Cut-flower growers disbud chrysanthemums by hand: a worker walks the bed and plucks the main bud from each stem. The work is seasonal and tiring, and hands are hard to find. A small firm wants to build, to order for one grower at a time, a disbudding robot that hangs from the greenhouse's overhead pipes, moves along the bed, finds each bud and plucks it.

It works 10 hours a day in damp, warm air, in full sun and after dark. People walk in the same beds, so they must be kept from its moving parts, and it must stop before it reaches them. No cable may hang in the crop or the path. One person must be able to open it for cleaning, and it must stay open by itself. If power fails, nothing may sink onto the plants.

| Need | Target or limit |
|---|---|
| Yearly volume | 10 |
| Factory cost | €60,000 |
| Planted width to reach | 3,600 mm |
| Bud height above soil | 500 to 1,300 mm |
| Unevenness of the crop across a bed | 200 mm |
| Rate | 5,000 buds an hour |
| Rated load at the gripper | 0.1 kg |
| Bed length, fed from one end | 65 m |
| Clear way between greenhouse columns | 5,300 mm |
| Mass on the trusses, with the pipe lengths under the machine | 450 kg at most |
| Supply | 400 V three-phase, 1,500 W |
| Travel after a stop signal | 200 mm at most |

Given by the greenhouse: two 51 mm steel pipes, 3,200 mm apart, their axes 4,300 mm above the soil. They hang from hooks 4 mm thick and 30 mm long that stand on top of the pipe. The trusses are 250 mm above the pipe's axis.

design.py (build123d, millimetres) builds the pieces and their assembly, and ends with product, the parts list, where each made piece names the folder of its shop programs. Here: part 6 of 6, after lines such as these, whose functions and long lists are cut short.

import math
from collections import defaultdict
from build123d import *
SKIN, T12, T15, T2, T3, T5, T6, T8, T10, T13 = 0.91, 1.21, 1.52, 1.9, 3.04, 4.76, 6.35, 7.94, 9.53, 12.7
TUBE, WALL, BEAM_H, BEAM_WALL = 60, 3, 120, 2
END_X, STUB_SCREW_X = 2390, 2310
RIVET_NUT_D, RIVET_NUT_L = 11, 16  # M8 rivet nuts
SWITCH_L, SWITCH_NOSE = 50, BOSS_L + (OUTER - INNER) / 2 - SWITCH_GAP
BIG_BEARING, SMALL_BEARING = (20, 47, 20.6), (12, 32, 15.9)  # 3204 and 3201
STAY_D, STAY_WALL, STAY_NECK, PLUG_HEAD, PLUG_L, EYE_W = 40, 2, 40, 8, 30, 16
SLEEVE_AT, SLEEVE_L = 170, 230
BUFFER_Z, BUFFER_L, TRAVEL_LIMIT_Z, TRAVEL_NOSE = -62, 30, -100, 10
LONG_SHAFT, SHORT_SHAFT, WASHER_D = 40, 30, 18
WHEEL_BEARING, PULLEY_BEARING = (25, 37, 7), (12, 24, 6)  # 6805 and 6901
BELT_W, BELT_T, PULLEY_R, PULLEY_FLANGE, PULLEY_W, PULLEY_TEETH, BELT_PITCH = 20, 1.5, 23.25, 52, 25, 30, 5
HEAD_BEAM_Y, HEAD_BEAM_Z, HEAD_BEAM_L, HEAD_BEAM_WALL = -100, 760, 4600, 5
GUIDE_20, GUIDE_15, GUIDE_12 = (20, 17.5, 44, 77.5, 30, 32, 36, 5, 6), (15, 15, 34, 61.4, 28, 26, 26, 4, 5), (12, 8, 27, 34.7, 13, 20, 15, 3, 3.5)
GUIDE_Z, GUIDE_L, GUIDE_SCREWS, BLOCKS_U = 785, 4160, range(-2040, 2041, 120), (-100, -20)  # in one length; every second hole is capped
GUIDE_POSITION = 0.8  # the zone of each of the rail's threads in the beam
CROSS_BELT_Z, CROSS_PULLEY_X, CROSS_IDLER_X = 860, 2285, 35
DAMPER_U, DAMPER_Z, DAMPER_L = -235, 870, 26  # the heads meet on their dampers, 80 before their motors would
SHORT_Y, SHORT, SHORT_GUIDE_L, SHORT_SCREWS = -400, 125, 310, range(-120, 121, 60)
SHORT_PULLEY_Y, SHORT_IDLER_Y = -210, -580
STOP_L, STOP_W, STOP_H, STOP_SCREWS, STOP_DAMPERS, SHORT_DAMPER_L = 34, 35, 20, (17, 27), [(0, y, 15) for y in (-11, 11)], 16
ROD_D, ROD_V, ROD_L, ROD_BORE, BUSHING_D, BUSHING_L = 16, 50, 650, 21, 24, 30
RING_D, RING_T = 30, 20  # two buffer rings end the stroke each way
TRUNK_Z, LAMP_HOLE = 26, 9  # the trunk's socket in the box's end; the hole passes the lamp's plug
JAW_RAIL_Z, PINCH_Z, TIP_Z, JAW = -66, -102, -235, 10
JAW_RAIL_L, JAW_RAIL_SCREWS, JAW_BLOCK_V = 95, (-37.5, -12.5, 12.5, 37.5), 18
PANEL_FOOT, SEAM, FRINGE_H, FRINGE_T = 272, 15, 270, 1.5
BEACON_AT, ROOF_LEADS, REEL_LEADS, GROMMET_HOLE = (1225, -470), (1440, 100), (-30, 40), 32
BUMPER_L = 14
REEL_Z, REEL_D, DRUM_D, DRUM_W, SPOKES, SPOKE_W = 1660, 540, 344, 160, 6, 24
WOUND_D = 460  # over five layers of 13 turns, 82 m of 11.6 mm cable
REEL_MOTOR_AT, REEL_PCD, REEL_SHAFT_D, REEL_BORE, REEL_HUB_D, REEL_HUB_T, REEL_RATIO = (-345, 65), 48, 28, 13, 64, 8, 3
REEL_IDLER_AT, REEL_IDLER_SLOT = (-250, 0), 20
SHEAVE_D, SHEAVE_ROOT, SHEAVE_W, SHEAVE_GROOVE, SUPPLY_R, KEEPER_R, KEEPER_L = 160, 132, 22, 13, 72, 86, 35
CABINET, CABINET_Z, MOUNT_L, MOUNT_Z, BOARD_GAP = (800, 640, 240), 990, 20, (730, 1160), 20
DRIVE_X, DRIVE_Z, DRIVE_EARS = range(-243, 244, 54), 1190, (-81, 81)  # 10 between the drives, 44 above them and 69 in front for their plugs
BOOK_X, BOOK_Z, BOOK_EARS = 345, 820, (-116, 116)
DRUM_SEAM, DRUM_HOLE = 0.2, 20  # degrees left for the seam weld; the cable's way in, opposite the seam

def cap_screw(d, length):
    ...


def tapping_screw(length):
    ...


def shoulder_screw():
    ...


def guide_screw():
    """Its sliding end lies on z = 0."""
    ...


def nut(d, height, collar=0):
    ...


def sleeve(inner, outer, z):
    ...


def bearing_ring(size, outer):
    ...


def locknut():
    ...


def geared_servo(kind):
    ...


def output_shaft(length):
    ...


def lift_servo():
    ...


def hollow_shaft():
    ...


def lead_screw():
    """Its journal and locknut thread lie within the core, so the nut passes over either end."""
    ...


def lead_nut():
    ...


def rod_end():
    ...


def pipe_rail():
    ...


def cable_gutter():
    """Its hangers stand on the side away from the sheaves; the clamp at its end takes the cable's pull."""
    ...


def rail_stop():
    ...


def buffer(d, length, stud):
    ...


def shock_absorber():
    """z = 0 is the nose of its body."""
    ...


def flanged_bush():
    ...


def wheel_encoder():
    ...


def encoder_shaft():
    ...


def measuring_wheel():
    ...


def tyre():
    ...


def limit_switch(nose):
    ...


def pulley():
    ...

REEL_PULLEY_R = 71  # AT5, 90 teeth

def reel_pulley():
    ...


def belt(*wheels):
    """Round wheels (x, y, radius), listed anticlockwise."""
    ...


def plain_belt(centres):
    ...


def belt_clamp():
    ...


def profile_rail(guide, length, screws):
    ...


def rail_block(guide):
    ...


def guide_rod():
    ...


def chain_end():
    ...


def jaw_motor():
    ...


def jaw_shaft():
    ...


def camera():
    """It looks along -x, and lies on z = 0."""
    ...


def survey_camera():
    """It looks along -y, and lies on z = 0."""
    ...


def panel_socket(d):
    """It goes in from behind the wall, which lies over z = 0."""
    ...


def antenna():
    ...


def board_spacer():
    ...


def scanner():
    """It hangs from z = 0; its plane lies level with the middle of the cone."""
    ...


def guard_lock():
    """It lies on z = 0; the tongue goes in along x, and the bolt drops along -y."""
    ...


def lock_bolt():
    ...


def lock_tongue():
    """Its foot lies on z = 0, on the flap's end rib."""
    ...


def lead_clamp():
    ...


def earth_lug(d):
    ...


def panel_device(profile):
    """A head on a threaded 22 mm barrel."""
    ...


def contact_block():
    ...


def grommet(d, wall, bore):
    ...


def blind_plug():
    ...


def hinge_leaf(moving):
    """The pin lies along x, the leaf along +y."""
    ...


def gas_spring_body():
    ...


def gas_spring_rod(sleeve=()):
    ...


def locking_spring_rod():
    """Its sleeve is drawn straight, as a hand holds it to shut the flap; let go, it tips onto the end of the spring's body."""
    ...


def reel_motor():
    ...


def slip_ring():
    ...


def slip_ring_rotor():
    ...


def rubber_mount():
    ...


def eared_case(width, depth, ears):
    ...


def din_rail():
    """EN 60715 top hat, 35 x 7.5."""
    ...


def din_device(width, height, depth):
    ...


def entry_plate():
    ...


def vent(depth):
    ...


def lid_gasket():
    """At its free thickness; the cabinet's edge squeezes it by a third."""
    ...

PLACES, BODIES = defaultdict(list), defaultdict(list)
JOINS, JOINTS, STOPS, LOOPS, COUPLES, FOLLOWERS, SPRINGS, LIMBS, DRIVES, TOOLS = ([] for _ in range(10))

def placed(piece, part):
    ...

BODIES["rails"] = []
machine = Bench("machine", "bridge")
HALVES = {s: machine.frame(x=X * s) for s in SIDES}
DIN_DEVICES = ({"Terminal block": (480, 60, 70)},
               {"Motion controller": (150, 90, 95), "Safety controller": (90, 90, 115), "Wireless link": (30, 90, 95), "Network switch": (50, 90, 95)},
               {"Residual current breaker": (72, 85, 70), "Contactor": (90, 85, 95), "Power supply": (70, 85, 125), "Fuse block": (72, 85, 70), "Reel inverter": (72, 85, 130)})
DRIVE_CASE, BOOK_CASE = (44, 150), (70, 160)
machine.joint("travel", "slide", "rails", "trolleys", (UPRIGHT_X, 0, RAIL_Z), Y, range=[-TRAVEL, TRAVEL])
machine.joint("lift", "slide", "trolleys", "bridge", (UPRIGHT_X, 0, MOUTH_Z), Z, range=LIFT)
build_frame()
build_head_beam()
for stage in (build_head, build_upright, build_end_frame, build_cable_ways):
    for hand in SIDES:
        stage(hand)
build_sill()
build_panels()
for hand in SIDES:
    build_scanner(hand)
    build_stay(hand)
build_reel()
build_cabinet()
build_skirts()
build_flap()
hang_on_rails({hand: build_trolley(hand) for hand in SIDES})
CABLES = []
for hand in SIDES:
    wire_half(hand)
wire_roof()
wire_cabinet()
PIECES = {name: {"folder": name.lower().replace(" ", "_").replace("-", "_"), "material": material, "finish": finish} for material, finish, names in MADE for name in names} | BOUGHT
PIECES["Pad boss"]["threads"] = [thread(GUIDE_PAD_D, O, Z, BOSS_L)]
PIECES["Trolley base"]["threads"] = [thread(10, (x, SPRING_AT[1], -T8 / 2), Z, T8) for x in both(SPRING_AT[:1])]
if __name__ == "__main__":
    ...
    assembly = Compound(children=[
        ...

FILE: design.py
        *placed("Screw M5x18", cap_screw(5, 18)),  # Screw M5x18
        *placed("Screw M5x20", cap_screw(5, 20)),  # Screw M5x20
        *placed("Screw M5x25", cap_screw(5, 25)),  # Screw M5x25
        *placed("Screw M5x30", cap_screw(5, 30)),  # Screw M5x30
        *placed("Screw M5x50", cap_screw(5, 50)),  # Screw M5x50
        *placed("Screw M6x16", cap_screw(6, 16)),  # Screw M6x16
        *placed("Screw M6x50", cap_screw(6, 50)),  # Screw M6x50
        *placed("Screw M6x60", cap_screw(6, 60)),  # Screw M6x60
        *placed("Screw M8x10", cap_screw(8, 10)),  # Screw M8x10
        *placed("Screw M8x12", cap_screw(8, 12)),  # Screw M8x12
        *placed("Screw M8x16", cap_screw(8, 16)),  # Screw M8x16
        *placed("Screw M8x18", cap_screw(8, 18)),  # Screw M8x18
        *placed("Screw M8x20", cap_screw(8, 20)),  # Screw M8x20
        *placed("Screw M10x120", cap_screw(10, 120)),  # Screw M10x120
        *placed("Screw M12x30", cap_screw(12, 30)),  # Screw M12x30
        *placed("Screw M12x35", cap_screw(12, 35)),  # Screw M12x35
        *placed("Screw M12x40", cap_screw(12, 40)),  # Screw M12x40
        *placed("Panel screw", tapping_screw(16)),  # Panel screw
        *placed("Device screw", tapping_screw(13)),  # Device screw
        *placed("Locknut M5", nut(5, 4.7, 1.6)),  # Locknut M5
        *placed("Locknut M6", nut(6, 5.2, 1.8)),  # Locknut M6
        *placed("Keeper sleeve", sleeve(6.4, 10, (0, KEEPER_L))),  # Keeper sleeve
        *placed("Rivet nut", sleeve(8, RIVET_NUT_D + 0.1, (-RIVET_NUT_L, 0))),  # Rivet nut
        *placed("Earth lug", earth_lug(5)),  # Earth lug
        *placed("Frame earth lug", earth_lug(8)),  # Frame earth lug
        *placed("Guide screw", guide_screw()),  # Guide screw
        *placed("Thin nut M16", nut(16, 8)),  # Thin nut M16
        *placed("Locknut M8", nut(8, 6.8, 2.4)),  # Locknut M8
        *placed("Locknut M12", nut(12, 10.8, 3.6)),  # Locknut M12
        *placed("Socket nut M8", nut(8, 4)),  # Socket nut M8
        *placed("Socket nut M12", nut(12, 6)),  # Socket nut M12
        *placed("Nut M10", nut(10, 8.4)),  # Nut M10
        *placed("Thin nut M12", nut(12, 6)),  # Thin nut M12
        *placed("Shear screw", cap_screw(4, 12)),  # Shear screw
        *placed("Shoulder screw", shoulder_screw()),  # Shoulder screw
        *placed("Locknut KM4", locknut()),  # Locknut KM4
        *placed("Board spacer", board_spacer()),  # Board spacer
        *placed("Plate spacer", nut(8, BOARD_GAP)),  # Plate spacer
        *placed("Bearing 3201 inner", bearing_ring(SMALL_BEARING, False)),  # Bearing 3201 inner
        *placed("Bearing 3201 outer", bearing_ring(SMALL_BEARING, True)),  # Bearing 3201 outer
        *placed("Bearing 3204 inner", bearing_ring(BIG_BEARING, False)),  # Bearing 3204 inner
        *placed("Bearing 3204 outer", bearing_ring(BIG_BEARING, True)),  # Bearing 3204 outer
        *placed("Bearing 6805 inner", bearing_ring(WHEEL_BEARING, False)),  # Bearing 6805 inner
        *placed("Bearing 6805 outer", bearing_ring(WHEEL_BEARING, True)),  # Bearing 6805 outer
        *placed("Bearing 6901 inner", bearing_ring(PULLEY_BEARING, False)),  # Bearing 6901 inner
        *placed("Bearing 6901 outer", bearing_ring(PULLEY_BEARING, True)),  # Bearing 6901 outer
        *placed("Pivot bush", flanged_bush()),  # Pivot bush
        *placed("Ball bushing", sleeve(ROD_D + 0.05, BUSHING_D + 0.02, (-BUSHING_L, 0))),  # Ball bushing
        *placed("Guide rod", guide_rod()),  # Guide rod
        *placed("Clamp collar", sleeve(ROD_D, 30, (-13, 0))),  # Clamp collar
        *placed("Buffer ring", sleeve(ROD_D - 0.4, RING_D, (0, RING_T))),  # Buffer ring
        *placed("Bumper", buffer(15, BUMPER_L, 5)),  # Bumper
        *placed("Travel buffer", buffer(40, BUFFER_L, 8)),  # Travel buffer
        *placed("Head damper", buffer(28, DAMPER_L, 6)),  # Head damper
        *placed("Short damper", buffer(17, SHORT_DAMPER_L, 4)),  # Short damper
        *placed("Shock absorber", shock_absorber()),  # Shock absorber
        *placed("Rubber mount", rubber_mount()),  # Rubber mount
        *placed("Cross rail", profile_rail(GUIDE_20, GUIDE_L, GUIDE_SCREWS)),  # Cross rail
        *placed("Cross block", rail_block(GUIDE_20)),  # Cross block
        *placed("Short rail", profile_rail(GUIDE_15, SHORT_GUIDE_L, SHORT_SCREWS)),  # Short rail
        *placed("Short block", rail_block(GUIDE_15)),  # Short block
        *placed("Jaw rail", profile_rail(GUIDE_12, JAW_RAIL_L, JAW_RAIL_SCREWS)),  # Jaw rail
        *placed("Jaw block", rail_block(GUIDE_12)),  # Jaw block
        *placed("Pulley", pulley()),  # Pulley
        *placed("Reel pulley", reel_pulley()),  # Reel pulley
        *placed("Cross belt", plain_belt(CROSS_PULLEY_X - CROSS_IDLER_X)),  # Cross belt
        *placed("Short belt", plain_belt(SHORT_PULLEY_Y - SHORT_IDLER_Y)),  # Short belt
        *placed("Reel belt", belt((0, 0, REEL_PULLEY_R), (*REEL_MOTOR_AT, PULLEY_R), (*REEL_IDLER_AT, PULLEY_R))),  # Reel belt
        *placed("Belt clamp", belt_clamp()),  # Belt clamp
        *placed("Travel servo", geared_servo("travel")),  # Travel servo
        *placed("Travel servo shaft", output_shaft(LONG_SHAFT)),  # Travel servo shaft
        *placed("Cross servo", geared_servo("cross")),  # Cross servo
        *placed("Cross servo shaft", output_shaft(SHORT_SHAFT)),  # Cross servo shaft
        *placed("Short servo", geared_servo("short")),  # Short servo
        *placed("Short servo shaft", output_shaft(LONG_SHAFT)),  # Short servo shaft
        *placed("Plunge servo", geared_servo("plunge")),  # Plunge servo
        *placed("Plunge servo shaft", output_shaft(SHORT_SHAFT)),  # Plunge servo shaft
        *placed("Reel motor", reel_motor()),  # Reel motor
        *placed("Reel motor shaft", output_shaft(LONG_SHAFT)),  # Reel motor shaft
        *placed("Lift servo", lift_servo()),  # Lift servo
        *placed("Lift servo shaft", hollow_shaft()),  # Lift servo shaft
        *placed("Lead screw", lead_screw()),  # Lead screw
        *placed("Lead nut", lead_nut()),  # Lead nut
        *placed("Jaw motor", jaw_motor()),  # Jaw motor
        *placed("Jaw motor shaft", jaw_shaft()),  # Jaw motor shaft
        *placed("Tyre", tyre()),  # Tyre
        *placed("Wheel encoder", wheel_encoder()),  # Wheel encoder
        *placed("Wheel encoder shaft", encoder_shaft()),  # Wheel encoder shaft
        *placed("Measuring wheel", measuring_wheel()),  # Measuring wheel
        *placed("Lift limit switch", limit_switch(SWITCH_NOSE)),  # Lift limit switch
        *placed("Travel limit switch", limit_switch(TRAVEL_NOSE)),  # Travel limit switch
        *placed("Pipe rail", pipe_rail()),  # Pipe rail
        *placed("Cable gutter", cable_gutter()),  # Cable gutter
        *placed("Rail stop", rail_stop()),  # Rail stop
        *placed("Rod end", rod_end()),  # Rod end
        *placed("Stay sleeve", sleeve(STAY_D - 1, STAY_D + 4, (0, SLEEVE_L))),  # Stay sleeve
        *placed("Gas spring", gas_spring_body()),  # Gas spring
        *placed("Gas spring rod", gas_spring_rod()),  # Gas spring rod
        *placed("Locking gas spring", gas_spring_body()),  # Locking gas spring
        *placed("Locking gas spring rod", locking_spring_rod()),  # Locking gas spring rod
        *placed("Hinge frame leaf", hinge_leaf(False)),  # Hinge frame leaf
        *placed("Hinge flap leaf", hinge_leaf(True)),  # Hinge flap leaf
        *placed("Grommet", grommet(GROMMET_HOLE, SKIN, 26)),  # Grommet
        *placed("Beam grommet", grommet(12, BEAM_WALL, 4)),  # Beam grommet
        *placed("Lamp grommet", grommet(LAMP_HOLE, T6, 3)),  # Lamp grommet
        *placed("Socket M8", panel_socket(8)),  # Socket M8
        *placed("Socket M12", panel_socket(12)),  # Socket M12
        *placed("Drum grommet", grommet(DRUM_HOLE, T2, 13)),  # Drum grommet
        *placed("Blind plug", blind_plug()),  # Blind plug
        *placed("Lead clamp", lead_clamp()),  # Lead clamp
        *placed("Chain end", chain_end()),  # Chain end
        *placed("Camera", camera()),  # Camera
        *placed("Survey camera", survey_camera()),  # Survey camera
        *placed("Scanner", scanner()),  # Scanner
        *placed("Guard lock", guard_lock()),  # Guard lock
        *placed("Guard lock bolt", lock_bolt()),  # Guard lock bolt
        *placed("Lock tongue", lock_tongue()),  # Lock tongue
        *placed("Start button", panel_device([(15, 0), (15, 10), (11, 10), (11, 12)])),  # Start button
        *placed("Reset button", panel_device([(15, 0), (15, 10), (11, 10), (11, 14)])),  # Reset button
        *placed("Key switch", panel_device([(15, 0), (15, 10), (9, 12), (9, 22)])),  # Key switch
        *placed("Pendant socket", panel_device([(15, 0), (15, 4), (12, 4), (12, 20)])),  # Pendant socket
        *placed("Antenna", antenna()),  # Antenna
        *placed("Stop button", panel_device([(15, 0), (15, 10), (9, 10), (9, 18), (20, 18), (20, 24), (12, 30)])),  # Stop button
        *placed("Signal lamp", panel_device([(20, 0), (20, 30), (32, 40), (32, 105), (22, 120)])),  # Signal lamp
        *placed("Contact block", contact_block()),  # Contact block
        *placed("Isolator handle", panel_device([(24, 0), (24, 8), (14, 10), (12, 30)])),  # Isolator handle
        *placed("Isolator", contact_block()),  # Isolator
        *placed("Slip ring", slip_ring()),  # Slip ring
        *placed("Slip ring rotor", slip_ring_rotor()),  # Slip ring rotor
        *placed("Wound cable", sleeve(DRUM_D, WOUND_D, (0.5, DRUM_W - 0.5))),  # Wound cable
        *placed("Entry plate", entry_plate()),  # Entry plate
        *placed("Servo drive", eared_case(*DRIVE_CASE, DRIVE_EARS)),  # Servo drive
        *placed("Vision computer", eared_case(*BOOK_CASE, BOOK_EARS)),  # Vision computer
        *placed("Mains filter", eared_case(BOOK_CASE[0], 85, BOOK_EARS)),  # Mains filter
        *placed("DIN rail", din_rail()),  # DIN rail
        *placed("Power supply", din_device(*DIN_DEVICES[2]["Power supply"])),  # Power supply
        *placed("Motion controller", din_device(*DIN_DEVICES[1]["Motion controller"])),  # Motion controller
        *placed("Safety controller", din_device(*DIN_DEVICES[1]["Safety controller"])),  # Safety controller
        *placed("Network switch", din_device(*DIN_DEVICES[1]["Network switch"])),  # Network switch
        *placed("Wireless link", din_device(*DIN_DEVICES[1]["Wireless link"])),  # Wireless link
        *placed("Reel inverter", din_device(*DIN_DEVICES[2]["Reel inverter"])),  # Reel inverter

        *placed("Residual current breaker", din_device(*DIN_DEVICES[2]["Residual current breaker"])),  # Residual current breaker
        *placed("Contactor", din_device(*DIN_DEVICES[2]["Contactor"])),  # Contactor
        *placed("Fuse block", din_device(*DIN_DEVICES[2]["Fuse block"])),  # Fuse block
        *placed("Terminal block", din_device(*DIN_DEVICES[0]["Terminal block"])),  # Terminal block
        *placed("Filter fan", vent(45)),  # Filter fan
        *placed("Air outlet", vent(12)),  # Air outlet
        *placed("Lid gasket", lid_gasket()),  # Lid gasket
    ])

    product = {
        "name": "Chrysanthemum disbudding robot",
        "yearly": 10,
        "stands": False,
        "mounted": ["Pipe rail-1", "Pipe rail-2", "Cable gutter-1"],  # they belong to the greenhouse, and hang from its trusses
        "pieces": PIECES,
        "bodies": BODIES,
        "joins": JOINS,
        "joints": JOINTS,
        "stops": STOPS,
        "loops": LOOPS,
        "couples": COUPLES,
        "followers": FOLLOWERS,
        "springs": SPRINGS,
        "limbs": LIMBS,
        "drives": DRIVES,
        "tools": TOOLS,
        "tolerances": {  # the threads for the cross rail are drilled and tapped in one set-up, from the beam's middle
            "Head beam": {"features": [{"at": [x, HEAD_BEAM_WALL / 2 - TUBE / 2, GUIDE_Z - HEAD_BEAM_Z], "d": 5, "position": GUIDE_POSITION} for x in GUIDE_SCREWS]},
        },
        # Supply: 3 x 400 V by reel and slip ring to isolator, 6 A residual current breaker and filter; the wound cable bears 6.8 A. Earth to the terminal block, mounting plate, cabinet, lid and frame.
        # 230 V from the three phases, through both contactors and 8 mm leads: ten servo drives and the reel inverter. A motor takes 2.8 A and 8.5 A at peak, but they work in turn:
        # the mains see 1500 W, 2.2 A a phase, and the controller holds the sum of the peaks under 15 A a phase for 0.2 s, which the breaker passes.
        # Each servo has its own drive and one 8 mm hybrid lead for phases, encoder and brake; all ten brakes hang on the drives' brake outputs. Bus (6 mm) and safe torque off (4 mm) have their own leads.
        # 24 V, 20 A from the power supply, through the fuse block: computer 4 A, controllers 1 A, ten brakes 3.3 A, two tool boards 3 A, cameras, scanners, locks, switches, lamp and fan 3 A.
        # All leads from outside the cabinet but the servos' land on the terminal block, and go on from there to their devices.
        # Tool board, by one 6 mm lead: 24 V through the fourth poles of both contactors, bridge for the jaw motor, switch for both LED boards.
        # Cameras: one 6 mm lead a head from the network switch to the survey camera, which finds the buds from above, and on to the two tool cameras.
        # Motion controller: eight limit switches, two wheel encoders, the scanners' range data for the crop's height, start button, signal lamp, fan. Wireless link: antenna on the cabinet.
        # Safety controller, two channels: four stop buttons, two scanners, two guard locks, key switch, reset button, enabling pendant. A scanner trips 500 ahead of flap or cabinet; a stop takes 130.
        # A stop is of category 1: the drives brake for 0.3 s, then torque goes off, both contactors drop and the brakes close. It starts again only on reset and start.
        # The locks open only when all axes stand. With the flap open the machine moves only with the key at service and the pendant held. The tool and LED boards are lacquered against damp
        "cables": CABLES,
        "order": machine.steps,  # machine screws in metal are set with medium thread lock
        "show": [
            {"light": True, "seconds": 0.1},
            {"move": {"lift": 35, "travel": -120, "reel": 22, "right cross": 1100, "left cross": -1100, "right short": 100, "left short": -100, "right plunge": 190, "left plunge": 110}, "seconds": 1.9},
            {"move": {"right plunge": -90, "left plunge": -170}, "seconds": 0.5},
            {"move": {"right pinch": -JAW, "left pinch": -JAW}, "seconds": 0.3},
            {"move": {"right plunge": 150, "left plunge": 80}, "seconds": 0.4},
            {"move": {"right pinch": 0, "left pinch": 0, "right cross": 300, "left cross": -300, "right short": -100, "left short": 100, "lift": 70, "travel": -240, "reel": 44}, "seconds": 1.9},
            {"move": {"right plunge": -90, "left plunge": -170}, "seconds": 0.5},
            {"move": {"right pinch": -JAW, "left pinch": -JAW}, "seconds": 0.3},
            {"move": {"right plunge": 0, "left plunge": 0}, "seconds": 0.4},
        ],
        "spec": {"grams": 338000, "size": [2 * (END_X + FRINGE_T), None, None], "volts": 400, "watts": 1500},
    }
